Hand-over after the visit to the orthopaedic hospital.

They want a bedside continuous passive motion machine: it lies on the bed, carries one leg after joint surgery, and slowly bends and straightens the knee while the hip follows. The hospital runs the machines itself and repairs them in its own workshop, so wear parts should be standard and come out with hand tools. It is a middle-priced product, 300 a year.

What they need:
- Legs of 350 to 590 mm from hip to knee and 400 to 620 mm from knee to sole, weighing up to 20 kg.
- Knee motion from 0 to 120 degrees in one setting. The therapist sets both limits and the speed. At the fastest setting a full cycle takes 60 s at most; sessions last two hours.
- A foot rest that can be set 15 degrees each way in pitch and in side tilt. Once set, 30 N at the toes must not shift it.
- At most 310 mm wide over everything, because the other leg lies beside it.
- It is stored in their ward cupboards, 950 mm deep inside, with mains lead and hand control unplugged.
- 13 kg, so that one nurse can lift it.
- 230 V, at most 70 W, on the ward's leads with IEC C13 connectors. At most 50 dB(A).
- If the power fails, the leg stays where it is. If the leg resists, the machine backs off. The patient must be able to stop it, even when the stop's lead is damaged.
- IEC 60601-1 applies. People will lean a hand on the housing while it runs; count on 250 N.
- It is wiped down with disinfectant daily, and drinks get spilt on it.

**Design reasoning**

**Where to put the drive**

The leg has two joints, but only one motion is prescribed. If hip and knee are free pivots and the heel end runs along the bed, one drive moves everything: the thigh frame is a crank, the calf frame a rod, and a carriage in the base the slider.

The other choice is a gearmotor at the knee. The worst moment is lifting the longest leg out of extension. With 200 N of leg and some 25 N of frame at the knee, the links stand 12.9 and 8.5 degrees off the horizontal, so the thrust is 225 / (tan 12.9 + tan 8.5) = 595 N. There the carriage moves 106 mm per radian of knee, so a knee motor would need 63 N m. Outside the knee hubs I have 24 mm of width left on each side. It would also take a cable up the moving frame. The drive goes into the base.

**Travel against the cupboard**

The longest leg would need 748 mm of travel for 0 to 120 degrees. With the hip support pushed home, its sleeve stands 88 mm ahead of an 848 mm base: 936 mm in a 950 mm cupboard. The base can hardly grow.

In line with the screw come bearing block, coupling and motor, about 200 mm. A motor beside the screw would win most of that back, but between carriage and hip support tube there are 25 mm, and the motor is 42 mm thick. It stays in line, under a raised console at the foot end.

The deck slot must end before the console. So the post does not stand on the carriage: it stands on an arm that reaches 93 mm toward the hip, and the carriage runs on under the console. A post over the carriage's middle would lose those 93 mm. I get 556 mm, about 553 between the end switches.

**Screw, guide and post**

A ball screw would run back under the leg and need a brake. A trapezoidal Tr 16 x 4 with an efficiency of 0.45 should hold the leg without power. A 24 V planetary gearmotor giving 1 N m at 320 rpm yields 2π x 1 x 0.45 / 0.004 = 707 N, and the driver allows a short peak of 770 N. At that speed a cycle takes 2 x 553 / 21.3 = 52 s. Two 6000 ball bearings take the thrust both ways; the far end runs in a plain bush.

The carriage is milled aluminium on two 12 mm hardened rods, 84 mm apart. Thrust acts 57 mm above the screw and weight 93 mm ahead, and they tip it opposite ways: (595 x 57 - 89 x 93) / 37 = 693 N on a pair of bushes. At a friction of 0.085 the two pairs add 2 x 693 x 0.085 = 118 N, so the lift starts at 713 N, just over the motor's rating. The rods span 612 mm. With 115 N at mid-span they sag about 1.3 mm, and the carriage has 2 mm under it.

The post's arm is S355, 8 x 15 mm. A blocked drive at 770 N puts 770 x 29.5 / 300 = 76 MPa of bending into it.

**Leg frame**

One telescope per thigh rail could just span the range, with 31 mm of rod left inside at full length. Two stages leave about 64 mm in each, so every rail has three diameters: 12, 16 and 19 mm on the thigh. All are S355, chromed against disinfectant.

The calf's innermost member carries the brace that drops 160 mm to the post. At that corner each side sees 602 x 150 / 2 = 45 N m. A 12 x 2 tube would reach 332 MPa; a solid 13 mm bar sees 209 MPa, so it is bar, with small gussets in the corners. That is the static figure: the corner is welded and loaded once a cycle, so its fatigue life must be worked out, and the gussets enlarged if it falls short.

Each knee hub is two turned steel halves on an 8 mm shoulder screw and a composite bush. Two opposite pins in curved grooves end the range at 0 and 120 degrees, and an angle scale is milled into the rim. The hip's 15 mm axle runs in plastic bushes in a barrel on two sliding tubes. A rubber foot under the barrel helps to carry the load when the leg lies over the hip. It is rated 16 kg, less than the 225 N that then stand over it, so a stronger one must replace it.

The foot plate stands on the frame's cross bar. One cam lever squeezes two jaws on the bar and the plate on a friction disc, so one movement frees pitch and tilt. With 2,500 N, a friction of 0.3 and a mean radius of 13.6 mm, the disc holds 10 N m. The toes' 30 N ask for 6. In pitch they ask for 7 from the jaws' grip on the bar, which is not worked out yet.

**Making 300 a year**

That number pays for no injection mould. The cover is 3 mm ABS, vacuum-formed over a male tool, with 3 and 4 degrees of draft and then routed. The chassis is 2 mm aluminium, laser-cut, bent and powder-coated. Blocks are sawn from aluminium bar and milled, with rod and bearing seats cut in one set-up. Rail tubes are sawn and welded to turned collars, the innermost members are bent, and all are chromed last. Slings and boot are padded cloth, cut and sewn.

ABS alone would sag under a hand, so an aluminium extrusion lies under each edge of the slot. Over 629 mm, 250 N sinks one by 250 x 629³ / (48 x 70,000 x 9,170) = 2.0 mm at 55 MPa. The carriage passes 5 mm below.

**Electrics and stopping**

All fixed wiring stays in the base. A C14 inlet with two fuses feeds a 65 W medical supply; the mains wires run behind its earthed bracket. The hand switch is normally closed and carries the stop relay's coil current, so a press, a pulled plug or a broken cord all open the motor's lead. Controller and monitor read the loop separately, and a resistor in the switch shows a shorted cord.

Thrust is read from motor current. The drive reverses at 60 N above the least thrust of the same stroke, about 60 x 0.378 = 23 N m at the knee in deep flexion with the rails as drawn. Fixed ceilings along the stroke back this up.

**Assembly and repair**

Screw, rods, carriage, bearing block and end support are built as one unit and set down on dowels. Two rubber sills are glued to the floor beside the bearing block, with sealant at their ends. The motor then slides 12 mm into its coupling. The cover hooks over the hip end and swings down over the post; rubber lips close the slot. Outrigger, calf frame and thigh rails follow, cloth last.

To reach the drive later, the workshop must take off the leg frame, draw out the hip support, whose tubes pass through the cover, and unscrew the post block, because the block is wider than the slot. When the drive goes back, the joints between bearing block and sills need fresh sealant. Bearings, inlet and most bushes are standard parts.

**Check against the brief**

- Leg lengths: met in span. The pivots span 312 to 655 mm, knee to sole 356 to 686 mm. Deep flexion is missed by legs that are not some 10 mm longer from knee to sole than from hip to knee, because the heel meets the deck; a higher post has to be worked out for them.
- 20 kg leg: to be tested. The lift starts at 713 N, over the rated 700 N and under the peak of 770 N, and falls below the rating within 5 mm.
- Knee 0 to 120 degrees in one setting: missed for long legs. It holds up to about 368 mm hip to knee with 468 mm to the sole. The longest leg gets 0 to 98 degrees, or at best 50 to 120 with the hip support reset. This is the price of the cupboard. Question to the hospital: a base 195 mm longer (748 - 553) and a deeper cupboard, or two settings for long legs? The longer base would weigh at least 1.2 + 0.5 = 1.7 kg more, because 12 mm rods would sag 1.3 x (807 / 612)³ = 3.0 mm and must become 14 mm. It would also need a faster motor, which the 70 W may not allow: with this one the cycle takes 2 x 748 / 21.3 = 70 s.
- Limits and speed: met, three dials. The limits are carriage positions, set against the knee's scale.
- 60 s cycle: met, 52 s under load. Two-hour sessions: to be tested.
- Foot rest: met for angle, 20 degrees each way; holding 30 N is to be tested.
- Width: met, 281 mm. Cupboard: met, 936 mm with the rails at their shortest.
- Mass: missed. My estimate is 14.8 kg, half of it in the base. 1.8 kg must come out. Aluminium knee hubs and collars, whose joints to the tubes and threads for the clamp knobs have to be worked out, save about 1.0 kg; the other 0.8 kg is still to be found, and with it whatever the heel guard and the higher post add.
- Power: to be tested. The motor draws at most 2.1 A from the supply, or 50 W; with the electronics and the supply's losses it comes close to 70 W. C13 lead: met.
- Noise: to be tested; the motor stands on rubber mounts.
- Holding without power: to be tested. The screw's efficiency of 0.45 is not far below the 0.5 above which a screw can run back. If a greased, run-in screw creeps, the motor needs a brake that closes without current. Only 5 mm are free behind the motor, so the brake would take travel, and its current counts toward the 70 W. Backing off and the patient's stop: to be tested.
- Leaning hand: met over the deck's rails, 2.0 mm of 5; to be tested beside them and on the console, which no rail supports. The rest of IEC 60601-1: to be tested.
- Wiping and spills: missed by the cloth, the rest to be tested. The panel has a sealed film and gaskets, but the slot lips only shed liquid. What gets through would run along the chassis floor to the mains parts. So a rubber sill, 5 mm high, closes the floor on each side of the bearing block, and four slots ahead of the sills drain it. Slings, pads and boot are fabric edged with leather, which soak liquid up; they must be made of coated cloth and tape that wipe clean.
- Repair: missed in part. Post bushes, friction disc and slot lips are our own parts, and leg frame and hip support must come off before the drive can be reached. Catalogue parts must replace our own; no closed bush passes the bends of the brace, so its lower bar must become a straight axle that unscrews. The pressed bushes would need a press, so an inside puller to draw them out and a bolt with sleeves to draw new ones in come with the machine. Price: not costed.

Two more weak spots. At constant carriage speed the knee turns 3.7 times faster near straight than in deep flexion. The controller must slow the carriage toward extension, within the 8 s that the cycle has to spare. And the calf rails must be set at most 40 mm shorter than the thigh rails, or the heel meets the deck in deep flexion; a foot set in pitch can need more room still. On rails over 500 mm with the hip support reset, the heel can also meet the console toward extension, unless the extension dial is turned in. A stiff guard on the foot plate must reach under the boot's heel and meet deck or console first; the drive then reverses on thrust. How much of the 40 mm it takes, and how hard it lands, must still be checked.

**Open points**

Not yet in the model that follows:
- These hold up release: heel guard and higher post, brace corner, hip foot, jaw grip, wipeable cloth, slower extension, 1.8 kg, catalogue wear parts, the hospital's answer and every test named above.

design.py (build123d, millimetres) builds the pieces and their assembly, and ends with product, the parts list, where each made piece names the folder of its shop programs. Its other words: bodies: what moves as one, the first standing still; joins: how the copies of a body hold; joints: a tree, each at 0 in the pose drawn; stops: copies that meet at the end of a range; loops: pins that close a linkage; couples: gears, screws, belts and cables; followers: pushed along until they touch; cables: drawn only; order: each copy with the way it comes from, and how far; show: about six seconds of the product at work; bends: pressed aside as the other moves; carries: the load of its use; yearly: how many are made in a year; spec: the ratings, loads, sizes and flows of such a product; drives: what moves each axis; tools: tool points with their payload; unit: two parts of one bought reducer or screw. Part 1 of 4:

FILE: design.py
"""Lower limb CPM machine: a screw-driven slider-crank that bends and straightens knee and hip."""

import math
from functools import cache

from build123d import *


SIDES = (-1, 1)  # near, far
UP, DOWN, FORE, AFT = (0, 0, 1), (0, 0, -1), (1, 0, 0), (-1, 0, 0)  # fore is toward the foot
LOW = (Align.CENTER, Align.CENTER, Align.MIN)
HIGH = (Align.CENTER, Align.CENTER, Align.MAX)
PITCH = {2: 0.4, 3: 0.5, 4: 0.7, 5: 0.8, 6: 1}  # metric coarse threads
CLEAR = {2: 2.4, 3: 3.4, 4: 4.5, 5: 5.5, 6: 6.2}  # their clearance holes
CLINCH = {3: 4.2, 4: 5.4, 5: 6.4}  # the seats of clinch nuts and standoffs
EDGE = 0.5  # lead-in of bores and ends


def sin(angle):
    return math.sin(math.radians(angle))


def cos(angle):
    return math.cos(math.radians(angle))


def at(origin, z=UP, x=None):
    return Location(Plane(origin, x_dir=x, z_dir=z))


def spot(place, x=0, y=0, z=0):
    """Where a point of a placed frame lies in the machine."""
    return [round(v, 3) for v in (place * Pos(x, y, z)).position]


def way(place, x=0, y=0, z=0):
    """Where a direction of a placed frame points in the machine."""
    return [round(v, 6) for v in (place * Pos(x, y, z)).position - place.position]


# Cover: a skirt whose shoulder rises toward the foot, and on it the deck and the console. Corners are (u, v, radius).
BASE_X, BASE_L, BASE_W, BASE_Z = 3, 848, 222, 15
COVER_T, SKIRT_DRAFT, SKIRT_CORNER = 3, 3, 20
SHOULDER_R, BLEND_R, DECK_R, DECK_DRAFT = 6, 4, 11, 4
SHOULDER = [(-10, 57, 0), (560, 74, 1500), (870, 114, 0)]
DECK_Z = 80
CONSOLE_X, CONSOLE_Z, CONSOLE_FALL, CONSOLE_L = 618, 146.5, 5, 217
CONSOLE_END = (CONSOLE_X + CONSOLE_L * cos(CONSOLE_FALL), CONSOLE_Z - CONSOLE_L * sin(CONSOLE_FALL))
DECK = [(6, 30, 0), (28, DECK_Z, 18), (566, DECK_Z, 12), (CONSOLE_X, CONSOLE_Z, 18), (*CONSOLE_END, 13), (841, 30, 0)]
DECK_SIDE = [(-10, 82, 0), (560, 101, 1500), (870, 101, 0)]
SLOT_X, SLOT_W, SLOT_R = (15, 556), 11.5, 3  # the screw is greased through it; past the lips it runs on down the nose, where the post comes out in deep flexion
LIP_X, LIP_SECTION = (53, 559), [(7, 0), (11, 0), (11, 2), (9, 3), (7, 2.2), (0.2, 1.6), (0.2, 0.8), (7, 1.2)]  # a foot, and a thin wiper: the two wipers shut the slot, and the blade folds them down
NOSE_SEAL_X, NOSE_SEAL_Y, NOSE_SEAL_T = 12, (0.2, 11), 1  # two flaps in the cover's white shut the slot in the nose
COVER_SCREW_X, COVER_SCREW_Z = (137, 429, 721), 24
SOCKET_HOLE = 26  # passes over the collars
INLET_NOTCH_D, INLET_NOTCH_RUN, INLET_NOTCH_X, INLET_NOTCH_Z = 63, 20, BASE_X + BASE_L + 22, 66
JACK_Y, JACK_Z, JACK_HOLE = 35, 92, 6.2
SIDE_SCREWS = [at((x, s * (BASE_W / 2 - (COVER_SCREW_Z - BASE_Z) * sin(SKIRT_DRAFT) / cos(SKIRT_DRAFT)), COVER_SCREW_Z), (0, s * cos(SKIRT_DRAFT), sin(SKIRT_DRAFT)), FORE) for s in SIDES for x in COVER_SCREW_X]
END_WALL = at((BASE_X + BASE_L, 0, BASE_Z), (cos(SKIRT_DRAFT), 0, sin(SKIRT_DRAFT)), (0, 1, 0))  # outer face, y up the wall
JACK = END_WALL * Pos(JACK_Y, JACK_Z - BASE_Z, -COVER_T)

# Console: places are measured from the middle of the panel
PANEL_L, PANEL_W, PANEL_T, PANEL_R = 186, 164, 0.5, 3
FILM_T = 0.3  # a clear film, glued over the whole panel, shuts the lamps' windows against spills
FACE_T = PANEL_T + FILM_T
GASKET_T, GASKET_SEATED, POT_GASKET_D = 1, 0.8, 12  # under the rocker's rim, the reset key and each dial's nut
PANEL = Pos(CONSOLE_X, 0, CONSOLE_Z) * Rot(0, CONSOLE_FALL, 0) * Pos(106, 0, 0)
DIALS = {"flexion limit": (-20, -18), "extension limit": (-39, 62), "speed": (15, 62)}
LARGE_KNOB_D, SMALL_KNOB_D, KNOB_H, KNOB_GAP = 45, 31, 20, 1
DIAL_D = (LARGE_KNOB_D, SMALL_KNOB_D, SMALL_KNOB_D)
KNOB_RECESS_D, KNOB_RECESS, KNOB_BORE, KNOB_BORE_DEPTH, KNOB_SCREW_Z, KNOB_EDGE = 16, 4, 6, 15, 9, 1
POINTER_D, POINTER_DEPTH, POINTER_IN = 2, 0.8, 4  # the dot that is read against the ticks
DIAL_SWEEP, TICKS, TICK_L, TICK_W, TICK_GAP, TICK_DEPTH = 300, 13, 3, 0.4, 2, 0.3
POT_HOLE, POT_TAB, POT_TAB_HOLE = 8.3, 11.5, 3
BUTTON_AT, BUTTON_W, BUTTON_HOLE = (66, 60), 23, 16.2
ROCKER_AT, ROCKER_RIM, ROCKER_CUT, ROCKER_RELIEF = (68, -66), (32, 25), (30.4, 22.2), 2
ROCKER_CORNERS = [side - 0.7 * ROCKER_RELIEF for side in ROCKER_CUT]
LAMPS, LAMP_X, LAMP_Y, LAMP_PITCH, LAMP_WINDOW, LAMP_HOLE = 12, -58, -61, 8.2, 3, 5.3  # they show the carriage's place in its stroke
LAMP_AT = [(LAMP_X + k * LAMP_PITCH, LAMP_Y) for k in range(LAMPS)]

# Boards
BOARD_T, BOARD_R, BOARD_HOLE, POWER_PIN_HOLE = 1.6, 2, 3.2, 1.7
DISPLAY_SIZE, DISPLAY_AT, DISPLAY_GAP, DISPLAY_SINK = (118, 44), (-14, -58), 7, 6.8
DISPLAY_HOLES = [(x, y) for x in (-54, 54) for y in (-16, 16)]
DISPLAY = PANEL * Pos(*DISPLAY_AT, -COVER_T - DISPLAY_GAP - BOARD_T)
DISPLAY_PLUGS = {"J1": (-20, -15, 10), "J2": (-14, 16, 9), "J3": (34, 16, 2)}  # x, y, poles; underneath: main board, dials, reset key
MAIN_SIZE, MAIN_AT, STANDOFF_L = (130, 54), (745, 73), 8
MAIN_HOLES = [(x, y) for x in (-60, 60) for y in (-22, 22)]
MAIN = Pos(*MAIN_AT, BASE_Z + STANDOFF_L) * Rot(0, 0, 180)
MAIN_POWER_PLUGS = {"J1": (45, 19, 3), "J2": (22, -19, 2), "J3": (42, -19, 4)}  # supply, motor, both end switches; no two plugs of a board are alike
MAIN_SIGNAL_PLUGS = {"J5": (-45, -21, 4), "J6": (-37, 21, 10), "J7": (-28, -21, 3)}  # encoder, display board, hand switch
POWER_PITCH, SIGNAL_PITCH, POWER_PLUG_H, SIGNAL_PLUG_H = 3.96, 2.5, 16, 10  # JST VH and XH

# Chassis
TRAY_T, TRAY_BEND_R, TRAY_FLANGE, TRAY_END_FLANGE = 2, 2, 24, 68
TRAY_IN, TRAY_FLANGE_IN = 8, 25  # from the cover's outside to the floor's edge and to the flanges' ends; the gap that is left is 5 wide
TRAY_Z = BASE_Z + TRAY_T
INLET_Y, INLET_UP, INLET_CUT, INLET_CORNER, INLET_SCREWS = -56, 30, (27.5, 32), 1, 20  # IEC 60320 C14
INLET_BODY = [side - 0.4 for side in INLET_CUT]
INLET = END_WALL * Pos(INLET_Y, INLET_UP, -COVER_T)
END_SCREWS = [END_WALL * Pos(INLET_Y + s * 22, 58) for s in SIDES]  # tie the end flange to the cover above the inlet
COVER_SCREWS = SIDE_SCREWS + END_SCREWS
FEET = [(x, s * 82) for x in (32, 628) for s in SIDES]
VENT_L, VENT_W = 40, 4
VENTS = [(x, y) for x in (750, 805) for y in (-16, -8, 0, 8, 16)] + [(x, y) for x in (698, 746) for y in (-94, -86, -78)]
DRAINS = [(616, y) for y in (-58, -30, 30, 58)]  # slots like the vents, ahead of the sills
SILL_W, SILL_H, SILL_R, SILL_LAP, SILL_AHEAD, SILL_END = 3, 5, 3, 5, 4.5, BASE_W / 2 - 7.3  # they end where the floor bends up; sealant fills the bend
EARTH_AT = (818, -88)
CLIP_D, MAINS_CLIP_D, CLIP_T, CLIP_REACH = 5, 8, 1.2, 5.5
CLIPS = [(230, -80, 0), (420, -80, 0), (682, -34, 90), (682, 34, 90)]  # x, y, angle

# Carriage drive
AXIS_Z, GUIDE_Y, GUIDE_D, SEAT_DEPTH = 40, 42, 12, 8
SUPPORT_X, SUPPORT_T, SUPPORT_W, SUPPORT_H, SUPPORT_SCREW_Y = 23, 12, 112, 40, 24
DOWEL_L, SUPPORT_DOWEL_D, SUPPORT_DOWEL_Y, SUPPORT_DOWEL_IN, DOWEL_PLAY, DOWEL_SLOT = 10, 4, 12, 7, 0.2, 7
BLOCK_X, BLOCK_T, BLOCK_CLEAR = 647, 22, 20
SUPPORT_MIDDLES = (SUPPORT_X + SUPPORT_T / 2, BLOCK_X + BLOCK_T / 2)
GUIDE_L = BLOCK_X - SUPPORT_X - SUPPORT_T + 2 * SEAT_DEPTH
BEARING_BORE, BEARING_D, BEARING_W = 10, 26, 8  # 6000-2Z
RETAINER_T, RETAINER_SIZE, RETAINER_HOLE = 2, (52, 34), 21
RETAINER_SCREWS = [(y, z) for y in (-20, 20) for z in (-7, 7)]  # their heads stand clear of the nut's screws
SCREW_D, SCREW_LEAD, SCREW_SHOULDER_D, END_BUSH_D = 16, 4, 14, 12  # Tr 16 x 4, which locks itself
SPACER_L, SPACER_BORE, LOCK_NUT_H, LOCK_THREAD, DRIVE_END = 7, 10.2, 5, (21, 30), 42  # measured from the screw's shoulder
NUT_D, NUT_L, NUT_FLANGE_D, NUT_FLANGE_T, NUT_FLATS, NUT_PCD = 28, 30, 48, 10, 40, 38
NUT_SCREWS = [(NUT_PCD / 2 * cos(a), NUT_PCD / 2 * sin(a)) for a in (45, 135, 225, 315)]
COUPLING_X, COUPLING_D, COUPLING_HUB, COUPLING_JAW, COUPLING_PLAY, SHAFT_D, SHAFT_FLAT = BLOCK_X + 31, 25, 11, 7, 1, 8, 3
COUPLING_L = 2 * COUPLING_HUB + COUPLING_JAW + COUPLING_PLAY
MOTOR_X, MOTOR_D, GEARBOX_L, MOTOR_L, ENCODER_L, MOTOR_BOSS, MOTOR_PCD, MOTOR_SHAFT_L = BLOCK_X + 72, 42, 41.5, 67, 14, 25, 35, 22
MOTOR_PLUG_Y, MOTOR_PLUG_Z = 24, -GEARBOX_L - MOTOR_L - ENCODER_L / 2  # it leaves the encoder's cap sideways, toward the main board
MOTOR_SCREWS = [(MOTOR_PCD / 2 * cos(a), MOTOR_PCD / 2 * sin(a)) for a in (45, 135, 225, 315)]
MOTOR_RPM = 390  # at light load
MOTOR_THRUST, MOTOR_PEAK = 700, 770  # newtons at the motor's rated 2.5 A and at the driver's limit of 2.8 A, with the screw's efficiency of 0.45
BRACKET_T, BRACKET_R = 2, 2
MOUNT_H, MOUNT_STUD, MOUNT_Y, MOUNT_X, MOUNT_LEG_W, MOUNT_LEG_L, MOTOR_PLATE_TOP = 10, 6, 34, (14, 72), 18, 80, 22
MOUNTS = [(MOTOR_X + x, s * MOUNT_Y) for x in MOUNT_X for s in SIDES]
MOTOR_SLIDE = 12  # the mounts stand in slots, along which the motor is pushed into its coupling
SUPPLY_SIZE, SUPPLY_X, SUPPLY_LIFT, SUPPLY_HOLES = (86, 62, 32), 15, 8, [(x, y) for x in (-35, 35) for y in (-23, 23)]
SUPPLY_BRACKET_L, SUPPLY_BRACKET_H, SUPPLY_BRACKET_FOOT, SUPPLY_BRACKET_SCREWS, MAINS_CLIP_AT = 116, 74, 24, [(-40, 15), (40, 15)], (-36, 54)
SUPPLY_BRACKET = Pos(735, -47, TRAY_Z) * Rot(0, 0, 180)  # an earthed wall: all that carries 230 V lies on its near side
SUPPLY_UP = SUPPLY_LIFT + SUPPLY_SIZE[1] / 2
SUPPLY = SUPPLY_BRACKET * at((SUPPLY_X, BRACKET_T, SUPPLY_UP), (0, 1, 0), AFT)
MAINS_CLIP = SUPPLY_BRACKET * at((MAINS_CLIP_AT[0], BRACKET_T, MAINS_CLIP_AT[1]), (0, 1, 0), DOWN)
CARRIAGE_L, CARRIAGE_W, CARRIAGE_Z, GUIDE_BUSH_D = 48, 110, (-21, 20), 14
CORE_L, CORE_W, LUG_TOP = 31, 64, 12  # the nut's flange lies between the lugs, which pass 5 under the deck rails
CORE_X = (CORE_L - CARRIAGE_L) / 2
CAM_X, CAM_FLAT, CAM_L, CAM_RISE, CAM_ROOT_R = -10, 4, 9, 3.5, 6
POST_ENDS, POST_REACH = (-30, 526), 93  # the post's pivot stands so far toward the hip from the carriage's middle; the blade stays 10 from the slot's foot end
SWITCH_PRESSED = 14.4  # the roller over the screws: it switches at 14.8, and bottoms at 14
SWITCH_Y, SWITCH_PAD, SWITCH_PITCH, SWITCH_SLOT = -CARRIAGE_W / 2 - SWITCH_PRESSED, (26, 10, 3), 9.5, 6
SWITCH_HINGE, SWITCH_LEVER, SWITCH_ROLLER_X, SWITCH_LIFT, SWITCH_T = (-8.6, 7.6), 16, 7, 12.5, 6.4
SWITCH_X = [end + POST_REACH + CAM_X + s * (CAM_FLAT / 2 - SWITCH_ROLLER_X) for end, s in zip(POST_ENDS, SIDES)]
SWITCHES = [at((SWITCH_X[0], SWITCH_Y, TRAY_Z + SWITCH_PAD[2] + SWITCH_T), DOWN, AFT), at((SWITCH_X[1], SWITCH_Y, TRAY_Z + SWITCH_PAD[2]), UP, FORE)]

# Deck rails: an extruded box with a wing carries each edge of the slot from support to support, so that the deck bears a leaning hand
DECK_RAIL_Y, DECK_RAIL_W, DECK_RAIL_WALL, DECK_RAIL_WING, DECK_RAIL_WING_T = 43, 16, 1.8, 34, 2.2
DECK_RAIL_Z, DECK_RAIL_END, DECK_RAIL_BEVEL, DECK_RAIL_TAP = TRAY_Z + SUPPORT_H, 6, 45, 9.2  # the bevelled ends lay the screws open
DECK_RAIL_H, DECK_RAIL_SPAN = DECK_Z - COVER_T - DECK_RAIL_Z, SUPPORT_MIDDLES[1] - SUPPORT_MIDDLES[0]

# Post
POST_Z = 97
BLADE_L, BLADE_T, BLADE_NOSE, BLADE_TIP, BLADE_TOP, BLADE_SCREW_X = 40, 8, 4, 2, 88, 13
POST_ARM_H, POST_TAB, POST_TAB_PLAY = 15, 23, 0.2  # the blade's arm runs forward under the deck, and is welded into a slot of its foot
POST_ARM_L = POST_REACH - CARRIAGE_L / 2 + POST_TAB
POST_FOOT_T, POST_FOOT_SCREWS = 6, [(x, y) for x in (-9, 9) for y in (-24, 24)]
POST_H = BLADE_TOP - AXIS_Z - CARRIAGE_Z[1]
POST_BLOCK_L, POST_BLOCK_W, POST_BLOCK_T, POST_CAP_T, POST_BORE = 46, 42, 12, 11, 16.2
POST_GROOVE, POST_GROOVE_W = BLADE_TOP - POST_Z + POST_BLOCK_T, BLADE_T + 0.1
POST_CAP_SCREWS = [(x, y) for x in (-14, 14) for y in (-14, 14)]
POST_SINK_D, POST_SINK = 8, 5
POST_BUSH_BORE, POST_BUSH_CRUSH, POST_BUSH_FLANGE_D, POST_BUSH_FLANGE_T = 13.15, 0.04, 19, 1.5
POST_DOWELS, POST_DOWEL_D, POST_DOWEL_IN, POST_DOWEL_SEAT = [(s * 19, s * 7) for s in SIDES], 3, 6, (3.1, 5)

# Rails: each is a rod in a 16 mm tube in a 19 mm tube. The thigh's rod is a 12 mm tube, the calf's a 13 mm bar. Lengths run along the rail from the knee axis.
ROD_D, ROD_WALL, MIDDLE_D, MIDDLE_WALL, OUTER_D, OUTER_WALL, BEND_R = 12, 2, 16, 1.8, 19, 1.2, 20
BAR_D, CALF_MIDDLE_WALL, CALF_COLLAR_L = 13, 1.2, 28
COLLAR_L, COLLAR_SEAT, KNOB_COLLAR_D, WIDE_COLLAR_D, SLIDE_PLAY, SEAT_PLAY = 34, 10, 24, 26, 0.2, 0.1
COLLAR_SCREW = 19  # from the collar's welded end
WELD_CHAMFER = 1.5  # takes the bead, which is dressed flush
STAR_D, STAR_H, STAR_HUB_D, STAR_HUB_H, STAR_STUD = 44, 20, 16, 6, 10
MIDDLE_START = 24
MARK_D = 2.5  # a cross hole in each sliding tube comes into sight at its collar's mouth when the tube is fully out
DRAIN_D, DRAIN_X = 3, 38  # vents the weld and drains the plating bath
THIGH_Y, THIGH_RANGE, THIGH_L, THIGH_ANGLE, THIGH_COLLAR, THIGH_STROKE = 118, (265, 610), 321, 40, 210, 155
CALF_Y, CALF_RANGE, CALF_L, CALF_COLLAR, CALF_STROKE, CALF_OUT = 107, (260, 590), 372, 215, 155, 46
CRANK_ANGLE, CRANK_L, CRANK_END_Y = 48, 65, 30
BRACE_DEPTH, BRACE_LEAN, BRACE_FOOT_Y, BRACE_SHORT = 160, 3.5, 37, 3
FRAME_BEND, FRAME_END, FRAME_END_Y = 52, 121, 68  # from the brace
GUSSET_T, GUSSET_LEG, GUSSET_TIP, GUSSET_R = 3, 10, 1.5, 9  # foot frame and brace are solid bright bar, welded through; both corners are filled and their toes ground to a blend

# Outrigger and hip
OUTRIGGER_X, OUTRIGGER_Y, OUTRIGGER_Z, OUTRIGGER_L, OUTRIGGER_END_Y, OUTRIGGER_RANGE = -202, 86, 33, 740, 20, (-540, 133)  # fully out, it lets the longest rails lie straight, and fully in the shortest
OUTRIGGER_FITTED = -35  # the rails as set here lie straight at the carriage's far end
SOCKET_X, SOCKET_L = -44, 220
SOCKET_HOLES = [at((BASE_X, s * OUTRIGGER_Y, OUTRIGGER_Z), AFT) for s in SIDES]
SOCKET_BRACKET_X, SOCKET_BRACKET_W, SOCKET_ANGLE, SOCKET_SCREWS = (84, 176), 28, (20, 30, 4), [(12.5, -8), (12.5, 8)]  # sawn from angle 30 x 20 x 4
OUTRIGGER_STOP_ANGLE, OUTRIGGER_STOP_W, OUTRIGGER_STOP_SCREWS = (30, 20, 4), 16, [(11, 0), (23, 0)]  # the same angle; it ends each tube's way in, short of supply and main board
OUTRIGGER_STOPS = [at((OUTRIGGER_X + OUTRIGGER_L + OUTRIGGER_RANGE[1] + OUTRIGGER_STOP_ANGLE[2], s * OUTRIGGER_Y, TRAY_Z), UP, AFT) for s in SIDES]
BARREL_D, BARREL_L, BARREL_LEAN, BARREL_HIP, BARREL_ROD, BARREL_PIN_Y, BARREL_EDGE = 36, 120, 54, 8, 10, 53, 0.3
SLEEVE_D, SLEEVE_BORE, SLEEVE_L, SLEEVE_RIBS = 43, 35, 94, 5
HIP_FOOT_D, HIP_FOOT_H, HIP_FOOT_STUD, HIP_FOOT_SEAT = 20, 25, 10, 21  # under the middle of the barrel
HIP_COLLAR_D, HIP_COLLAR_L, HIP_COLLAR_Y = 20, 10, 61.2
HIP_PIN_Y = HIP_COLLAR_Y + HIP_COLLAR_L / 2
TIE_D, TIE_PLAY, TIE_L, HIP_BUSH_D, HIP_PIN_D, HIP_PIN_HOLE = 15, 0.04, 2 * (HIP_COLLAR_Y + HIP_COLLAR_L), 17, 3, 3.1

# Knee
HUB_D, HUB_T, HUB_GAP, HUB_EDGE, HUB_RELIEF, DISC_D, DISC_T = 44, 17.5, 1.1, 1, 0.6, 38, 1
HUB_Y, DISC_SEAT = (THIGH_Y + CALF_Y) / 2, DISC_D + 0.4
HUB_OVERHANG = THIGH_Y - HUB_Y - HUB_GAP / 2  # from a tube's axis to the inner face of its own half
KNEE_RANGE, KNEE_BUSH_D, KNEE_WEB, KNEE_SINK_D, KNEE_TAP = 120, 10, 7.2, 17, 14.5
STOP_R, STOP_L, STOP_GROOVE_W, STOP_GROOVE = 15, 20, 6.4, 5.5  # two opposite pins, which leave the bush free of the stop's load
STOP_D, STOP_SEAT = 6.01, 5.98  # dowel 6 m6, pressed into the hole of an undersize dowel reamer
SCALE_STEP, SCALE_MAIN, SCALE_TICK_L, SCALE_TICK_D, SCALE_DEPTH = 10, 30, (3.5, 6), 2, 0.25  # the angle scale on the rim
SCALE_UP = 90  # from the line of the thigh rail to the scale's middle
SCALE = [(a - KNEE_RANGE / 2, SCALE_TICK_L[a % SCALE_MAIN == 0]) for a in range(0, KNEE_RANGE + 1, SCALE_STEP)]  # angle, length
INDEX = [(0, SCALE_TICK_L[1])]

BARREL = Pos(OUTRIGGER_X + BARREL_ROD * cos(BARREL_LEAN), 0, OUTRIGGER_Z + BARREL_ROD * sin(BARREL_LEAN))
HIP = BARREL * Pos(BARREL_HIP * cos(BARREL_LEAN), 0, BARREL_HIP * sin(BARREL_LEAN))
KNEE = HIP * Rot(0, -THIGH_ANGLE - CRANK_ANGLE, 0) * Pos(CRANK_L, 0, 0) * Rot(0, CRANK_ANGLE, 0) * Pos(THIGH_L, 0, 0) * Rot(0, THIGH_ANGLE, 0)
PIVOT = (CALF_L + BRACE_DEPTH * sin(BRACE_LEAN), BRACE_DEPTH * cos(BRACE_LEAN))
CALF_ANGLE = math.degrees(math.asin((KNEE.position.Z - POST_Z) / math.hypot(*PIVOT)) - math.atan2(PIVOT[1], PIVOT[0]))
KNEE_ANGLE = THIGH_ANGLE + CALF_ANGLE
THIGH = KNEE * Rot(0, -THIGH_ANGLE, 0) * Rot(0, 0, 180)  # x runs from the knee down the rail
CALF = KNEE * Rot(0, CALF_ANGLE, 0)
POST_X = spot(CALF, PIVOT[0], 0, -PIVOT[1])[0]
CARRIAGE = Pos(POST_X + POST_REACH, 0, AXIS_Z)

# Foot plate and its clamp
FOOT_SWING, PITCH_PIN_D, PITCH_PIN_OUT, PITCH_SLOT_W, TILT_SLOT_W = 20, 4, 10.3, 4.4, 8.9
PITCH_SLOT_L = 2 * PITCH_PIN_OUT * sin(FOOT_SWING) + PITCH_PIN_D * cos(FOOT_SWING)
FOOT = CALF * Pos(CALF_L + FRAME_END, 0, 0)
JAW_W, JAW_T, JAW_Z, JAW_GAP, JAW_STUD_Z, JAW_SCREW_Z = 50, 13, (-17, 43), 1.5, 22, -11
JAW_BORE, JAW_HEEL, JAW_STEP_Z, JAW_STEP_T = BAR_D + SEAT_PLAY, 3, 12, 7  # the lever lies in the step
JAW_BEVEL_Z, JAW_BEVEL = -2, 30  # the rear jaw's lower corner is cut away: it comes nearest to the deck in deep flexion
FRICTION_D, FRICTION_T = 40, 1
LEVER_L, LEVER_W, LEVER_R, LEVER_THROW, LEVER_OPEN = 63, 16, 8, 1, 90
LEVER_NUT_D, LEVER_SEAT_D, LEVER_SEAT_T = 9, 18, 2
PLATE_W, PLATE_T, PLATE_Z, PLATE_R = 78, 4, (-34, 165), (16, 35)
PLATE_X = -JAW_T - FRICTION_T - PLATE_T  # the face that carries the sole

# Boot: its two wings close in toward the ankle. Depths run along a wing, from the face of the sole toward the knee.
SOLE_W, SOLE_T, SOLE_Z, SOLE_HEEL_R, SOLE_TOE_R = 96, 5, (-42, 230), 20, 47
BOOT_T, WING_ANGLE, BINDING_W, BINDING_T = 5, 9, 6, 1.5
BOOT_SIDE = [(-SOLE_T, 176, 0), (38, 164, 40), (70, 96, 200), (72, 8, 40), (108, -16, 60), (134, -17, 0)]
WING_PATCH = [(4, 106, 3), (46, 100, 28), (46, 32, 28), (4, 12, 3)]
WING = Pos(SOLE_T, SOLE_W / 2, 0) * Rot(0, 0, -WING_ANGLE)  # y = 0 is its inner face
STRAP_T, STRAP_R, TOE_STRAP_W, TOE_STRAP_Z, TOE_STRAP_REACH = 2, 34, 32, 120, 82
TOE_STRAP_ENDS = (-12, 40)  # the inner end, and the tab that laps over it
INSTEP_STRAP_W, INSTEP_STRAP_Z, INSTEP_STRAP_START, INSTEP_STRAP_REACH = 28, 42, 52, 108

# Slings, pads, straps and flaps: paths run across the rails, spans along them
SLING_T, PAD_T, FLAP_T, PATCH_T = 4, 5, 4, 1
SLING_SAG, SLING_SLOPE, SLING_R, FLAP_TAIL, STRAP_LAP = 44, 45, 20, -6, 30
TAPE_T, TAPE_MARGIN, FLAP_TAPE_Y, SOLE_TAPE_Z, WING_TAPE_X = 1.5, 1, 35, 75, 56
SLING_TAPE, FLAP_TAPE, STRAP_TAPE, SOLE_TAPE = (110, 20), (50, 100), (25, 16), (50, 150)
THIGH_SLING_SPAN, THIGH_FLAP_SPAN, THIGH_TOP, THIGH_FLAP_END, THIGH_FLAP_R = (70, 203), (86, 202), 36, 116, 14
CALF_SLING_SPAN, CALF_FLAP_SPAN, CALF_TOP, CALF_FLAP_END, CALF_FLAP_R = (64, 180), (64, 178), 34, 110, 34
THIGH_PAD_SPAN, THIGH_PAD_RIM, THIGH_PAD_R = (72, 276), (102, 17), 24
CALF_PAD_SPAN, CALF_PAD_RIM, CALF_PAD_R = (48, 258), (91, 23), 36
PAD_BEND_R = 36
THIGH_PATCH, CALF_PATCH, PATCH_R, CALF_PATCH_Y = (70, 180), (70, 100), 34, -38
CALF_WELT_Y = 50  # the seam across the calf's flap

# Hand switch
MOUSE = Pos(731, -294, 0) * Rot(0, 0, 104)  # x toward the cord
MOUSE_ROWS = [(0, -52, 50, 25), (5, -56, 54, 29), (12, -56, 55, 30), (19, -53, 49, 28), (26, -47, 36, 24), (31, -39, 20, 17), (34, -27, 0, 8)]  # z, tail, nose, half width
MOUSE_SEAM, MOUSE_WHEEL = 12, (26, 0, 23)
MOUSE_DISH, MOUSE_DISH_X, MOUSE_DISH_DEPTH = (50, 15), 17, 1.5  # the oval round the wheel
MOUSE_GROOVE_Z, MOUSE_GROOVE_RISE, MOUSE_GROOVE_W = 20, 5, 0.8  # under the keys, rising toward the tail
CORD_COIL_AT, CORD_COIL_R, CORD_COIL_TURNS = (845, 190), 58, 4.75  # the cord is 2.5 m long and reaches the patient's hand on the longest rails; what is spare lies behind the console


def offset_corners(corners, by):
    """The corners of a line that runs beside the given one, to its left."""
    points = [Vector(u, v) for u, v, _ in corners]
    ways = [(b - a).normalized() for a, b in zip(points, points[1:])]
    moved = []
    for p, (*_, r), a, b in zip(points, corners, [ways[0], *ways], [*ways, ways[-1]]):
        p = p + Vector(-(a + b).Y, (a + b).X) * by / (1 + a.dot(b))
        moved.append((p.X, p.Y, r and r - by * math.copysign(1, a.cross(b).Z)))
    return moved


def corner_arc(before, corner, after):
    """Start, middle and end of the arc that rounds a corner, and the angle through which it turns."""
    p, r = Vector(corner[:2]), corner[2]
    a, b = (p - Vector(before[:2])).normalized(), (Vector(after[:2]) - p).normalized()
    turn = math.degrees(math.atan2(a.cross(b).Z, a.dot(b)))
    if not r:
        return p, p, p, turn
    reach = r * abs(sin(turn / 2)) / cos(turn / 2)
    return p - a * reach, p + (b - a).normalized() * r * (1 / cos(turn / 2) - 1), p + b * reach, turn


def rounded(corners):
    """A sketch through corners (u, v, radius)."""
    if sum(a[0] * b[1] - a[1] * b[0] for a, b in zip(corners, [*corners[1:], corners[0]])) < 0:
        corners = corners[::-1]
    arcs = [corner_arc(corners[k - 1], corner, corners[(k + 1) % len(corners)]) for k, corner in enumerate(corners)]
    with BuildSketch() as shape:
        with BuildLine():
            for (start, middle, end, _), following in zip(arcs, [*arcs[1:], arcs[0]]):
                if (end - start).length > 1e-6:
                    ThreePointArc(start, middle, end)
                if (following[0] - end).length > 1e-6:
                    Line(end, following[0])
        make_face()
    return shape.sketch


def band(path, thickness):
    """The section of a sheet whose middle follows the path."""
    return rounded(offset_corners(path, thickness / 2) + offset_corners(path, -thickness / 2)[::-1])


def both_sides(half):
    """A line of corners and its mirror image about u = 0."""
    return [*half, *[(-u, v, r) for u, v, r in half[::-1]]]


def turned(corners):
    """A round piece about Z through corners (radius, z)."""
    with BuildPart() as piece:
        revolve(Plane.XZ * rounded([(*c, 0)[:3] for c in corners]), Axis.Z)
    return piece.part


def ring(outer, bore, length):
    return turned([(bore / 2, 0), (outer / 2, 0), (outer / 2, length), (bore / 2, length)])


def bent(points, d, wall=0):
    """A tube or, without a wall, a bar, bent through the points; its ends are chamfered."""
    with BuildPart() as rod:
        with BuildLine() as path:
            FilletPolyline(points, radius=BEND_R)
        with BuildSketch(Plane(points[0], z_dir=Vector(points[1]) - Vector(points[0]))):
            Circle(d / 2)
            if wall:
                Circle(d / 2 - wall, mode=Mode.SUBTRACT)
        sweep(path=path.wire())
        chamfer([end.outer_wire().edge() for end in rod.faces().filter_by(GeomType.PLANE)], EDGE)
    return rod.part


def mark_holes(*places):
    """Along Y; they show that a telescope is fully out."""
    with BuildPart() as holes:
        with Locations(*places):
            Cylinder(MARK_D / 2, 2 * ROD_D, rotation=(90, 0, 0))
    return holes.part


@cache
def cover_body(inset=0):
    """The cover's outer shape, or the shape that lies so far inside it."""
    shoulder, deck, side = (offset_corners(line, -inset) for line in (SHOULDER, DECK, DECK_SIDE))
    floor = Plane.XY.offset(BASE_Z)
    with BuildPart() as upper:
        extrude(floor * rounded(side + [(x, -y, r) for x, y, r in side[::-1]]), amount=CONSOLE_Z)
        draft(upper.faces().filter_by(lambda f: abs(f.normal_at().Y) > 0.9), floor, DECK_DRAFT)
        extrude(Plane.XZ * rounded(deck), amount=BASE_W, both=True, mode=Mode.INTERSECT)
        flanks = upper.faces().filter_by(lambda f: abs(f.normal_at().Y) > 0.9).edges()
        fillet([e for e in flanks if e.center().Z > DECK[0][1] + inset + 1 and (abs(e.tangent_at(0.5).Z) < 0.8 or not 100 < e.center().X < 800)], DECK_R - inset)
    with BuildPart() as body:
        with BuildSketch(floor):
            with Locations((BASE_X + BASE_L / 2, 0)):
                RectangleRounded(BASE_L - 2 * inset, BASE_W - 2 * inset, SKIRT_CORNER - inset)
        extrude(amount=SHOULDER[-1][1], taper=SKIRT_DRAFT)
        extrude(Plane.XZ * rounded(shoulder + [(shoulder[-1][0], 0, 0), (shoulder[0][0], 0, 0)]), amount=BASE_W, both=True, mode=Mode.INTERSECT)
        rim = body.faces().filter_by(lambda f: f.normal_at().Z > 0.9).edges()
        fillet([e for e in rim if abs(e.tangent_at(0.5).Y) < 0.99 or not 100 < e.center().X < 800], SHOULDER_R - inset)
        add(upper.part)
        fillet(body.edges(Select.NEW), BLEND_R + inset)
    return body.part


def make_cover():
    with BuildPart() as cover:
        add(cover_body())
        add(cover_body(COVER_T), mode=Mode.SUBTRACT)
        with BuildSketch(Plane.XY.offset(DECK_Z + 1)):
            with Locations((sum(SLOT_X) / 2, 0)):
                RectangleRounded(SLOT_X[1] - SLOT_X[0], SLOT_W, SLOT_R)
        extrude(amount=SHOULDER[0][1] - COVER_T - DECK_Z - 2, mode=Mode.SUBTRACT)
        with Locations(*SOCKET_HOLES):
            Cylinder(SOCKET_HOLE / 2, SKIRT_CORNER, mode=Mode.SUBTRACT)
        with BuildSketch():  # bevelled notch round the mains inlet
            with Locations((INLET_NOTCH_X, INLET_Y)):
                SlotCenterToCenter(INLET_NOTCH_RUN, INLET_NOTCH_D, rotation=90)
        extrude(amount=INLET_NOTCH_Z, mode=Mode.SUBTRACT)
        with BuildSketch(Plane(PANEL).offset(1)):
            with Locations(*DIALS.values()):
                Circle(POT_HOLE / 2)
            with Locations(*[(x + POT_TAB, y) for x, y in DIALS.values()]):
                Circle(POT_TAB_HOLE / 2)
            with Locations(*LAMP_AT):
                Circle(LAMP_HOLE / 2)
            with Locations(BUTTON_AT):
                Circle(BUTTON_HOLE / 2)
            with Locations(ROCKER_AT):
                Rectangle(*ROCKER_CUT)
                with GridLocations(*ROCKER_CORNERS, 2, 2):  # corner reliefs under the rim
                    Circle(ROCKER_RELIEF / 2)
        extrude(amount=-COVER_T - 2, mode=Mode.SUBTRACT)
        with Locations(*[PANEL * Pos(DISPLAY_AT[0] + x, DISPLAY_AT[1] + y, 0) for x, y in DISPLAY_HOLES]):  # under the panel
            CounterSinkHole(CLEAR[3] / 2, DISPLAY_SINK / 2, COVER_T + 1, 90)
        with Locations(*COVER_SCREWS):
            Cylinder(CLEAR[4] / 2, 4 * COVER_T, mode=Mode.SUBTRACT)
        with Locations(JACK):
            Cylinder(JACK_HOLE / 2, 4 * COVER_T, mode=Mode.SUBTRACT)
    return cover.part


def panel_outline():
    with BuildSketch() as outline:
        RectangleRounded(PANEL_L, PANEL_W, PANEL_R)
        with Locations(*DIALS.values()):
            Circle(POT_HOLE / 2, mode=Mode.SUBTRACT)
        with Locations(BUTTON_AT):
            Circle(BUTTON_HOLE / 2, mode=Mode.SUBTRACT)
        with Locations(ROCKER_AT):
            RectangleRounded(ROCKER_RIM[0] + 1.5, ROCKER_RIM[1] + 1.5, 1.5, mode=Mode.SUBTRACT)
    return outline.sketch


def make_panel_film():
    with BuildPart() as film:
        extrude(panel_outline(), amount=FILM_T)
    return film.part


def make_panel():
    with BuildPart() as panel:
        extrude(panel_outline(), amount=PANEL_T)
        with Locations(*LAMP_AT):
            Hole(LAMP_WINDOW / 2)
        with BuildSketch(Plane.XY.offset(PANEL_T)):  # the dials' ticks
            with Locations(*tick_places()):
                Rectangle(TICK_L, TICK_W)
        extrude(amount=-TICK_DEPTH, mode=Mode.SUBTRACT)
    return panel.part


def tick_places():
    angles = [90 - DIAL_SWEEP / 2 + k * DIAL_SWEEP / (TICKS - 1) for k in range(TICKS)]
    return [Pos(*centre) * Rot(0, 0, a + 180) * Pos(d / 2 + TICK_GAP, 0) for centre, d in zip(DIALS.values(), DIAL_D) for a in angles]


def control_knob(d):
    with BuildPart() as knob:
        Cylinder(d / 2, KNOB_H, align=LOW)
        chamfer(knob.edges().sort_by(Axis.Z)[-1], KNOB_EDGE)
        Cylinder(KNOB_RECESS_D / 2, KNOB_RECESS, align=LOW, mode=Mode.SUBTRACT)  # room for the potentiometer's nut
        Cylinder(KNOB_BORE / 2, KNOB_BORE_DEPTH, align=LOW, mode=Mode.SUBTRACT)
        with Locations(at((0, 0, KNOB_SCREW_Z), (0, 1, 0))):  # M4 set screw
            Cylinder(2, d, align=LOW, mode=Mode.SUBTRACT)
        with Locations((0, POINTER_IN - d / 2, KNOB_H)):
            Hole(POINTER_D / 2, POINTER_DEPTH)
    return knob.part


def make_large_knob():
    return control_knob(LARGE_KNOB_D)


def make_small_knob():
    return control_knob(SMALL_KNOB_D)


def make_slot_lip():
    with BuildPart() as lip:
        with BuildSketch(Plane.YZ):
            Polygon(*LIP_SECTION, align=None)
        extrude(amount=(LIP_X[1] - LIP_X[0]) / 2, both=True)
    return lip.part


def nose_line():
    """The cover's outside, from the shoulder up the nose to the lips."""
    shoulder, nose = (Axis(a[:2], Vector(b[:2]) - Vector(a[:2])) for a, b in (SHOULDER[:2], DECK[:2]))
    start, root = shoulder.intersect(Axis((NOSE_SEAL_X, 0), (0, 1))), shoulder.intersect(nose)
    return [(start.X, start.Y, 0), (root.X, root.Y, BLEND_R), DECK[1], (LIP_X[0], DECK_Z, 0)]


NOSE_SEAL = offset_corners(nose_line(), NOSE_SEAL_T / 2)
NOSE_SEAL_SPAN = [s * (NOSE_SEAL_Y[1] - NOSE_SEAL_Y[0]) / 2 for s in SIDES]


def make_nose_seal():
    return draped(NOSE_SEAL, NOSE_SEAL_T, NOSE_SEAL_SPAN)


def tray_holes():
    """The round holes in the chassis' floor, as x, y, d."""
    return [
        *[(x, y, CLINCH[5]) for x, y in FEET],
        *[(x, s * SUPPORT_SCREW_Y, CLEAR[5]) for x in SUPPORT_MIDDLES for s in SIDES],
        (SUPPORT_MIDDLES[1], -SUPPORT_DOWEL_Y, SUPPORT_DOWEL_D + DOWEL_PLAY),
        *[(x + u, s * OUTRIGGER_Y + v, CLEAR[4]) for x in SOCKET_BRACKET_X for s in SIDES for u, v in SOCKET_SCREWS],
        *[(*spot(place, u, v)[:2], CLEAR[4]) for place in OUTRIGGER_STOPS for u, v in OUTRIGGER_STOP_SCREWS],
        *[(x, y, CLINCH[4]) for x, y, _ in CLIPS],
        *[(*spot(SUPPLY_BRACKET, x, y)[:2], CLEAR[4]) for x, y in SUPPLY_BRACKET_SCREWS],
        *[(*spot(MAIN, x, y)[:2], CLINCH[3]) for x, y in MAIN_HOLES],
        (*EARTH_AT, 4),
    ]


def tray_slots():
    """The slots in the chassis' floor, as x, y, length, width, angle."""
    return [
        *[(x, y, VENT_L, VENT_W, 0) for x, y in VENTS + DRAINS],
        *[(x + s * SWITCH_PITCH / 2, SWITCH_Y, SWITCH_SLOT, 2.2, 90) for x in SWITCH_X for s in SIDES],  # the end switches are set toward their cams
        *[(x + MOTOR_SLIDE / 2, y, MOTOR_SLIDE + CLEAR[4], CLEAR[4], 0) for x, y in MOUNTS],
        (SUPPORT_MIDDLES[0], SUPPORT_DOWEL_Y, DOWEL_SLOT, SUPPORT_DOWEL_D + DOWEL_PLAY, 0),
    ]


def tray_flange(foot, height):
    """The middle line of the floor's edge, turned up against the cover's wall, whose foot lies there."""
    lean, r = sin(SKIRT_DRAFT) / cos(SKIRT_DRAFT), TRAY_BEND_R + TRAY_T / 2
    u = foot - (COVER_T + TRAY_T / 2) / cos(SKIRT_DRAFT)
    return [(u - TRAY_T / 2 * lean, BASE_Z + TRAY_T / 2, r), (u - height * lean, BASE_Z + height, 0)]


SIDE_FLANGE_X = (BASE_X + TRAY_FLANGE_IN, BASE_X + BASE_L - TRAY_FLANGE_IN)
END_FLANGE_Y = (TRAY_FLANGE_IN - BASE_W / 2, -24)  # it carries the inlet, and leaves the motor room to slide back
SIDE_FLANGES = both_sides(tray_flange(BASE_W / 2, TRAY_FLANGE)[::-1])
END_FLANGE = [(SIDE_FLANGE_X[1], BASE_Z + TRAY_T / 2, 0), *tray_flange(BASE_X + BASE_L, TRAY_END_FLANGE)]


def tray_outline():
    """The floor follows the cover's corners, so that no finger passes between them."""
    with BuildSketch() as floor:
        with Locations((BASE_X + BASE_L / 2, 0)):
            RectangleRounded(BASE_L - 2 * TRAY_IN, BASE_W - 2 * TRAY_IN, SKIRT_CORNER - TRAY_IN)
    return floor.sketch


def make_chassis():
    with BuildPart() as tray:
        extrude(Plane.XY.offset(BASE_Z) * tray_outline(), amount=TRAY_T)
        extrude(Plane.YZ.offset(SIDE_FLANGE_X[0]) * band(SIDE_FLANGES, TRAY_T), amount=SIDE_FLANGE_X[1] - SIDE_FLANGE_X[0])
        extrude(Plane.XZ.offset(-END_FLANGE_Y[1]) * band(END_FLANGE, TRAY_T), amount=END_FLANGE_Y[1] - END_FLANGE_Y[0])
        with BuildSketch(Plane.XY.offset(BASE_Z)):
            for x, y, d in tray_holes():
                with Locations((x, y)):
                    Circle(d / 2)
            for x, y, length, width, angle in tray_slots():
                with Locations((x, y)):
                    SlotOverall(length, width, angle)
        extrude(amount=TRAY_T, mode=Mode.SUBTRACT)
        with Locations(*COVER_SCREWS):  # seats of the M4 clinch nuts
            Cylinder(CLINCH[4] / 2, 4 * COVER_T, mode=Mode.SUBTRACT)
        with BuildSketch(Plane(INLET)):
            RectangleRounded(*INLET_CUT, INLET_CORNER)
            with Locations((-INLET_SCREWS, 0), (INLET_SCREWS, 0)):
                Circle(CLEAR[3] / 2)
        extrude(amount=COVER_T, both=True, mode=Mode.SUBTRACT)
    return tray.part


def make_floor_sill():
    """From the bearing block's side, which it laps, out to the chassis' flange; turned over, it fits the other side."""
    y = (SUPPORT_W + SILL_W) / 2
    with BuildPart() as sill:
        extrude(band([(SILL_LAP, y, 0), (-SILL_AHEAD, y, SILL_R), (-SILL_AHEAD, SILL_END, 0)], SILL_W), amount=SILL_H / 2, both=True)
    return sill.part


def angle_path(foot, height):
    """The middle of a bracket's L: the upright leg lies between u = 0 and the thickness, the foot on v = 0."""
    return [(BRACKET_T / 2, height, 0), (BRACKET_T / 2, BRACKET_T / 2, BRACKET_R + BRACKET_T / 2), (foot, BRACKET_T / 2, 0)]


def angle_section(foot, height):
    return band(angle_path(foot, height), BRACKET_T)


def sawn_angle(section, width, screws):
    """A length of rolled angle, with M4 holes in its foot."""
    foot, height, wall = section
    with BuildPart() as angle:
        with BuildSketch(Plane.XZ):
            Rectangle(foot, wall, align=Align.MIN)
            Rectangle(wall, height, align=Align.MIN)
        extrude(amount=width / 2, both=True)
        with Locations(*screws):
            Cylinder(2, wall, align=LOW, mode=Mode.SUBTRACT)
    return angle.part


def make_socket_bracket():
    with BuildPart() as bracket:
        add(sawn_angle(SOCKET_ANGLE, SOCKET_BRACKET_W, SOCKET_SCREWS))
        with Locations(at((0, 0, OUTRIGGER_Z - TRAY_Z), FORE)):
            Cylinder((MIDDLE_D + SEAT_PLAY) / 2, SOCKET_ANGLE[2], align=LOW, mode=Mode.SUBTRACT)
    return bracket.part


def make_outrigger_stop():
    return sawn_angle(OUTRIGGER_STOP_ANGLE, OUTRIGGER_STOP_W, OUTRIGGER_STOP_SCREWS)

def make_supply_bracket():
    with BuildPart() as bracket:
        extrude(Plane.YZ * angle_section(SUPPLY_BRACKET_FOOT, SUPPLY_BRACKET_H), amount=SUPPLY_BRACKET_L / 2, both=True)
        with Locations(*[at((SUPPLY_X + x, 0, SUPPLY_UP + z), (0, 1, 0)) for x, z in SUPPLY_HOLES]):
            Cylinder(CLEAR[3] / 2, 4 * BRACKET_T, mode=Mode.SUBTRACT)
        with Locations(*[Pos(x, y) for x, y in SUPPLY_BRACKET_SCREWS], at((MAINS_CLIP_AT[0], 0, MAINS_CLIP_AT[1]), (0, 1, 0))):
            Cylinder(CLINCH[4] / 2, 4 * BRACKET_T, mode=Mode.SUBTRACT)
    return bracket.part


MOTOR_UP = AXIS_Z - TRAY_Z - MOUNT_H  # from the underside of the bracket's legs to the motor's axis
MOTOR_TAB_W, MOTOR_TAB_DOWN, MOTOR_RELIEF_Z, MOTOR_PILOT = 42, 17, BRACKET_R + 2 * BRACKET_T, MOTOR_BOSS + 0.2


def make_motor_bracket():
    """A plate on two legs; the tab between the legs stays flat and takes the motor's lower screws."""
    with BuildPart() as bracket:
        extrude(Plane.XZ * angle_section(MOUNT_LEG_L + BRACKET_T, MOTOR_UP + MOTOR_PLATE_TOP), amount=MOUNT_Y + MOUNT_LEG_W / 2, both=True)
        with Locations((0, 0, MOTOR_RELIEF_Z)):
            Box(3 * MOUNT_LEG_L, 2 * MOUNT_Y - MOUNT_LEG_W, MOUNT_LEG_L, align=HIGH, mode=Mode.SUBTRACT)
        with BuildSketch(Plane.YZ):
            with Locations((0, MOTOR_UP)):
                Rectangle(MOTOR_TAB_W, 2 * MOTOR_TAB_DOWN)
        extrude(amount=BRACKET_T)
        with Locations(at((0, 0, MOTOR_UP), FORE, (0, 1, 0))):
            Cylinder(MOTOR_PILOT / 2, 4 * BRACKET_T, mode=Mode.SUBTRACT)
            with Locations(*MOTOR_SCREWS):
                Cylinder(CLEAR[4] / 2, 4 * BRACKET_T, mode=Mode.SUBTRACT)
        with Locations(*[(x + BRACKET_T, s * MOUNT_Y) for x in MOUNT_X for s in SIDES]):
            Cylinder(CLEAR[4] / 2, 4 * BRACKET_T, mode=Mode.SUBTRACT)
    return bracket.part


SUPPORT_DOWN, SUPPORT_TAP = AXIS_Z - TRAY_Z, 13


def support_dowel(thickness):
    return at((SUPPORT_DOWEL_Y, -SUPPORT_DOWN, -thickness / 2), (0, 1, 0))


def deck_rail_taps(thickness):
    return [at((s * DECK_RAIL_Y, SUPPORT_H - SUPPORT_DOWN, -thickness / 2), (0, 1, 0)) for s in SIDES]


def guide_support(thickness):
    """A block with the seats of both guide rods in its face at z = 0; the screw's axis is Z, and y is up."""
    with BuildPart() as block:
        with Locations((0, SUPPORT_H / 2 - SUPPORT_DOWN)):
            Box(SUPPORT_W, SUPPORT_H, thickness, align=HIGH)
        with Locations(*[(s * GUIDE_Y, 0) for s in SIDES]):
            CounterBoreHole(CLEAR[5] / 2, GUIDE_D / 2, SEAT_DEPTH)
        with Locations(*[at((s * SUPPORT_SCREW_Y, -SUPPORT_DOWN, -thickness / 2), (0, 1, 0)) for s in SIDES]):
            Cylinder(2.5, SUPPORT_TAP, align=LOW, mode=Mode.SUBTRACT)
        with Locations(support_dowel(thickness)):
            Cylinder(SUPPORT_DOWEL_D / 2, SUPPORT_DOWEL_IN + EDGE, align=LOW, mode=Mode.SUBTRACT)
        with Locations(*deck_rail_taps(thickness)):
            Cylinder(2, DECK_RAIL_TAP, align=HIGH, mode=Mode.SUBTRACT)
    return block.part


def make_end_support():
    with BuildPart() as support:
        add(guide_support(SUPPORT_T))
        CounterSinkHole(END_BUSH_D / 2, END_BUSH_D / 2 + EDGE, counter_sink_angle=90)
    return support.part


RETAINER_TAP = 9


def make_bearing_block():
    with BuildPart() as block:
        add(guide_support(BLOCK_T))
        CounterBoreHole(BLOCK_CLEAR / 2, BEARING_D / 2, 2 * BEARING_W)
        CounterSinkHole(BLOCK_CLEAR / 2, BEARING_D / 2 + EDGE, 1, 90)
        with Locations(*RETAINER_SCREWS):
            Cylinder(2, RETAINER_TAP, align=HIGH, mode=Mode.SUBTRACT)
    return block.part


def make_bearing_retainer():
    with BuildPart() as retainer:
        with BuildSketch():
            RectangleRounded(*RETAINER_SIZE, 4)
            Circle(RETAINER_HOLE / 2, mode=Mode.SUBTRACT)
            with Locations(*RETAINER_SCREWS):
                Circle(CLEAR[4] / 2, mode=Mode.SUBTRACT)
        extrude(amount=RETAINER_T)
    return retainer.part


def deck_rail_section():
    """The outline and its hollow; the wing points to -y."""
    y, top, under, wall = DECK_RAIL_W / 2, DECK_RAIL_H, DECK_RAIL_H - DECK_RAIL_WING_T, DECK_RAIL_WALL
    return ([(-y, 0), (y, 0), (y, top), (-DECK_RAIL_WING, top), (-DECK_RAIL_WING, under), (-y, under)],
            [(wall - y, wall), (y - wall, wall), (y - wall, top - wall), (wall - y, top - wall)])


def make_deck_rail():
    outline, hollow = deck_rail_section()
    end, run = DECK_RAIL_SPAN / 2 + DECK_RAIL_END, DECK_RAIL_H * sin(DECK_RAIL_BEVEL) / cos(DECK_RAIL_BEVEL)
    with BuildPart() as rail:
        with BuildSketch(Plane.YZ):
            Polygon(*outline, align=None)
            Polygon(*hollow, align=None, mode=Mode.SUBTRACT)
        extrude(amount=end, both=True)
        extrude(Plane.XZ * rounded(both_sides([(end, 0, 0), (end - run, DECK_RAIL_H, 0)])), amount=DECK_RAIL_WING, both=True, mode=Mode.INTERSECT)
        with Locations(*[(s * DECK_RAIL_SPAN / 2, 0) for s in SIDES]):
            Hole(CLEAR[4] / 2)
    return rail.part


ROD_TAP, ROD_EDGE = 15, 0.8


def make_guide_rod():
    with BuildPart() as rod:
        Cylinder(GUIDE_D / 2, GUIDE_L)
        chamfer(rod.edges().filter_by(GeomType.CIRCLE), ROD_EDGE)
        with Locations(*[at((0, 0, s * GUIDE_L / 2), (0, 0, s)) for s in SIDES]):
            Cylinder(2.5, ROD_TAP, align=HIGH, mode=Mode.SUBTRACT)
    return rod.part


def make_bearing_spacer():
    return ring(SCREW_SHOULDER_D, SPACER_BORE, SPACER_L)


CARRIAGE_TAP = 13
NUT_FACE = at((CORE_X + CORE_L / 2, 0, 0), FORE, (0, 1, 0))


def carriage_outline():
    """Seen from above; the cam on the near side works both end switches."""
    x, y = CARRIAGE_L / 2, CARRIAGE_W / 2
    cam = both_sides([(-CAM_FLAT / 2 - CAM_L, CAM_RISE - y, CAM_ROOT_R), (-CAM_FLAT / 2, -y, 0)])
    return [(-x, CAM_RISE - y, 0), *[(CAM_X + u, v, r) for u, v, r in cam], (x, CAM_RISE - y, 0), (x, y, 0), (-x, y, 0)]


def make_carriage():
    with BuildPart() as carriage:
        extrude(Plane.XY.offset(CARRIAGE_Z[0]) * rounded(carriage_outline()), amount=CARRIAGE_Z[1] - CARRIAGE_Z[0])
        with Locations(*[(0, s * (CORE_W + CARRIAGE_W) / 2, LUG_TOP) for s in SIDES]):
            Box(CARRIAGE_L, CARRIAGE_W, CARRIAGE_Z[1], align=LOW, mode=Mode.SUBTRACT)
        with Locations(NUT_FACE):
            Box(CORE_W, CARRIAGE_W, CARRIAGE_L, align=LOW, mode=Mode.SUBTRACT)
            Hole(NUT_D / 2)
            with Locations(*[(s * GUIDE_Y, 0) for s in SIDES]):
                Hole(GUIDE_BUSH_D / 2)
            with Locations(*NUT_SCREWS):
                Cylinder(2.5, CARRIAGE_TAP, align=HIGH, mode=Mode.SUBTRACT)
        with Locations(*[(CORE_X + x, y, CARRIAGE_Z[1]) for x, y in POST_FOOT_SCREWS]):
            Cylinder(2.5, CARRIAGE_TAP, align=HIGH, mode=Mode.SUBTRACT)
    return carriage.part


BLADE_TAP = 10


def blade_outline():
    """Pointed at both ends, to part the lips."""
    x = BLADE_L / 2
    return both_sides([(x - BLADE_NOSE, -BLADE_T / 2, 0), (x, -BLADE_TIP / 2, 0), (x, BLADE_TIP / 2, 0), (x - BLADE_NOSE, BLADE_T / 2, 0)])


def make_post():
    with BuildPart() as post:
        extrude(rounded(blade_outline()), amount=POST_H)
        Box(POST_ARM_L, BLADE_T, POST_ARM_H, align=(Align.MIN, Align.CENTER, Align.MIN))
        with Locations(*[(s * BLADE_SCREW_X, 0, POST_H) for s in SIDES]):
            Cylinder(2, BLADE_TAP, align=HIGH, mode=Mode.SUBTRACT)
    return post.part


def post_foot_outline():
    with BuildSketch() as outline:
        RectangleRounded(CORE_L, CORE_W, 2)
        with Locations((-CORE_L / 2, 0)):
            Rectangle(2 * POST_TAB, BLADE_T + POST_TAB_PLAY, mode=Mode.SUBTRACT)
    return outline.sketch


def make_post_foot():
    with BuildPart() as foot:
        extrude(post_foot_outline(), amount=POST_FOOT_T)
        with Locations(*POST_FOOT_SCREWS):
            Hole(CLEAR[5] / 2)
    return foot.part


def half_bearing(length, width, thickness, bore):
    """A block under z = 0 with half a bore along Y in its top."""
    with BuildPart() as block:
        Box(length, width, thickness, align=HIGH)
        Cylinder(bore / 2, width, rotation=(90, 0, 0), mode=Mode.SUBTRACT)
    return block.part


def make_post_block():
    with BuildPart() as block:
        add(half_bearing(POST_BLOCK_L, POST_BLOCK_W, POST_BLOCK_T, POST_BORE))
        with Locations((0, 0, -POST_BLOCK_T)):  # sits astride the blade
            Box(POST_BLOCK_L, POST_GROOVE_W, POST_GROOVE, align=LOW, mode=Mode.SUBTRACT)
        with Locations(*[(s * BLADE_SCREW_X, 0) for s in SIDES]):
            CounterBoreHole(CLEAR[4] / 2, POST_SINK_D / 2, POST_SINK)
        with Locations(*POST_CAP_SCREWS):
            Hole(2)
        with Locations(*POST_DOWELS):
            Hole(POST_DOWEL_D / 2, POST_DOWEL_IN + EDGE)
    return block.part


def make_post_cap():
    with BuildPart() as cap:
        add(half_bearing(POST_BLOCK_L, POST_BLOCK_W, POST_CAP_T, POST_BORE))
        with Locations(*POST_CAP_SCREWS):
            Hole(CLEAR[4] / 2)
        with Locations(*[(x, -y) for x, y in POST_DOWELS]):
            Hole(POST_DOWEL_SEAT[0] / 2, POST_DOWEL_SEAT[1])
    return cap.part


POST_BUSH_L = POST_BLOCK_W + SEAT_PLAY + 2 * POST_BUSH_FLANGE_T


def make_post_bush():
    """Half a bearing shell along Z, with a flange at each end; block and cap squeeze the pair."""
    end, bore, seat, flange = POST_BUSH_L / 2, POST_BUSH_BORE / 2, (POST_BORE + POST_BUSH_CRUSH) / 2, POST_BUSH_FLANGE_D / 2
    upper = [(seat, end - POST_BUSH_FLANGE_T), (flange, end - POST_BUSH_FLANGE_T), (flange, end), (bore + EDGE, end), (bore, end - EDGE)]
    with BuildPart() as shell:
        add(turned(upper + [(r, -z) for r, z in upper[::-1]]))
        split(bisect_by=Plane.XZ, keep=Keep.TOP)
    return shell.part


def make_switch_pad():
    with BuildPart() as pad:
        with BuildSketch():
            RectangleRounded(*SWITCH_PAD[:2], 2)
            with Locations(*[(s * SWITCH_PITCH / 2, 0) for s in SIDES]):
                Circle(CLEAR[2] / 2, mode=Mode.SUBTRACT)
        extrude(amount=SWITCH_PAD[2])
    return pad.part


def bare_board(size, holes):
    with BuildPart() as board:
        with BuildSketch():
            RectangleRounded(*size, BOARD_R)
            with Locations(*holes):
                Circle(BOARD_HOLE / 2, mode=Mode.SUBTRACT)
        extrude(amount=BOARD_T)
    return board.part


def make_main_board():
    with BuildPart() as board:
        add(bare_board(MAIN_SIZE, MAIN_HOLES))
        with Locations(*[(x + (k - (poles - 1) / 2) * POWER_PITCH, y) for x, y, poles in MAIN_POWER_PLUGS.values() for k in range(poles)]):
            Hole(POWER_PIN_HOLE / 2)
    return board.part


def make_display_board():
    return bare_board(DISPLAY_SIZE, DISPLAY_HOLES)
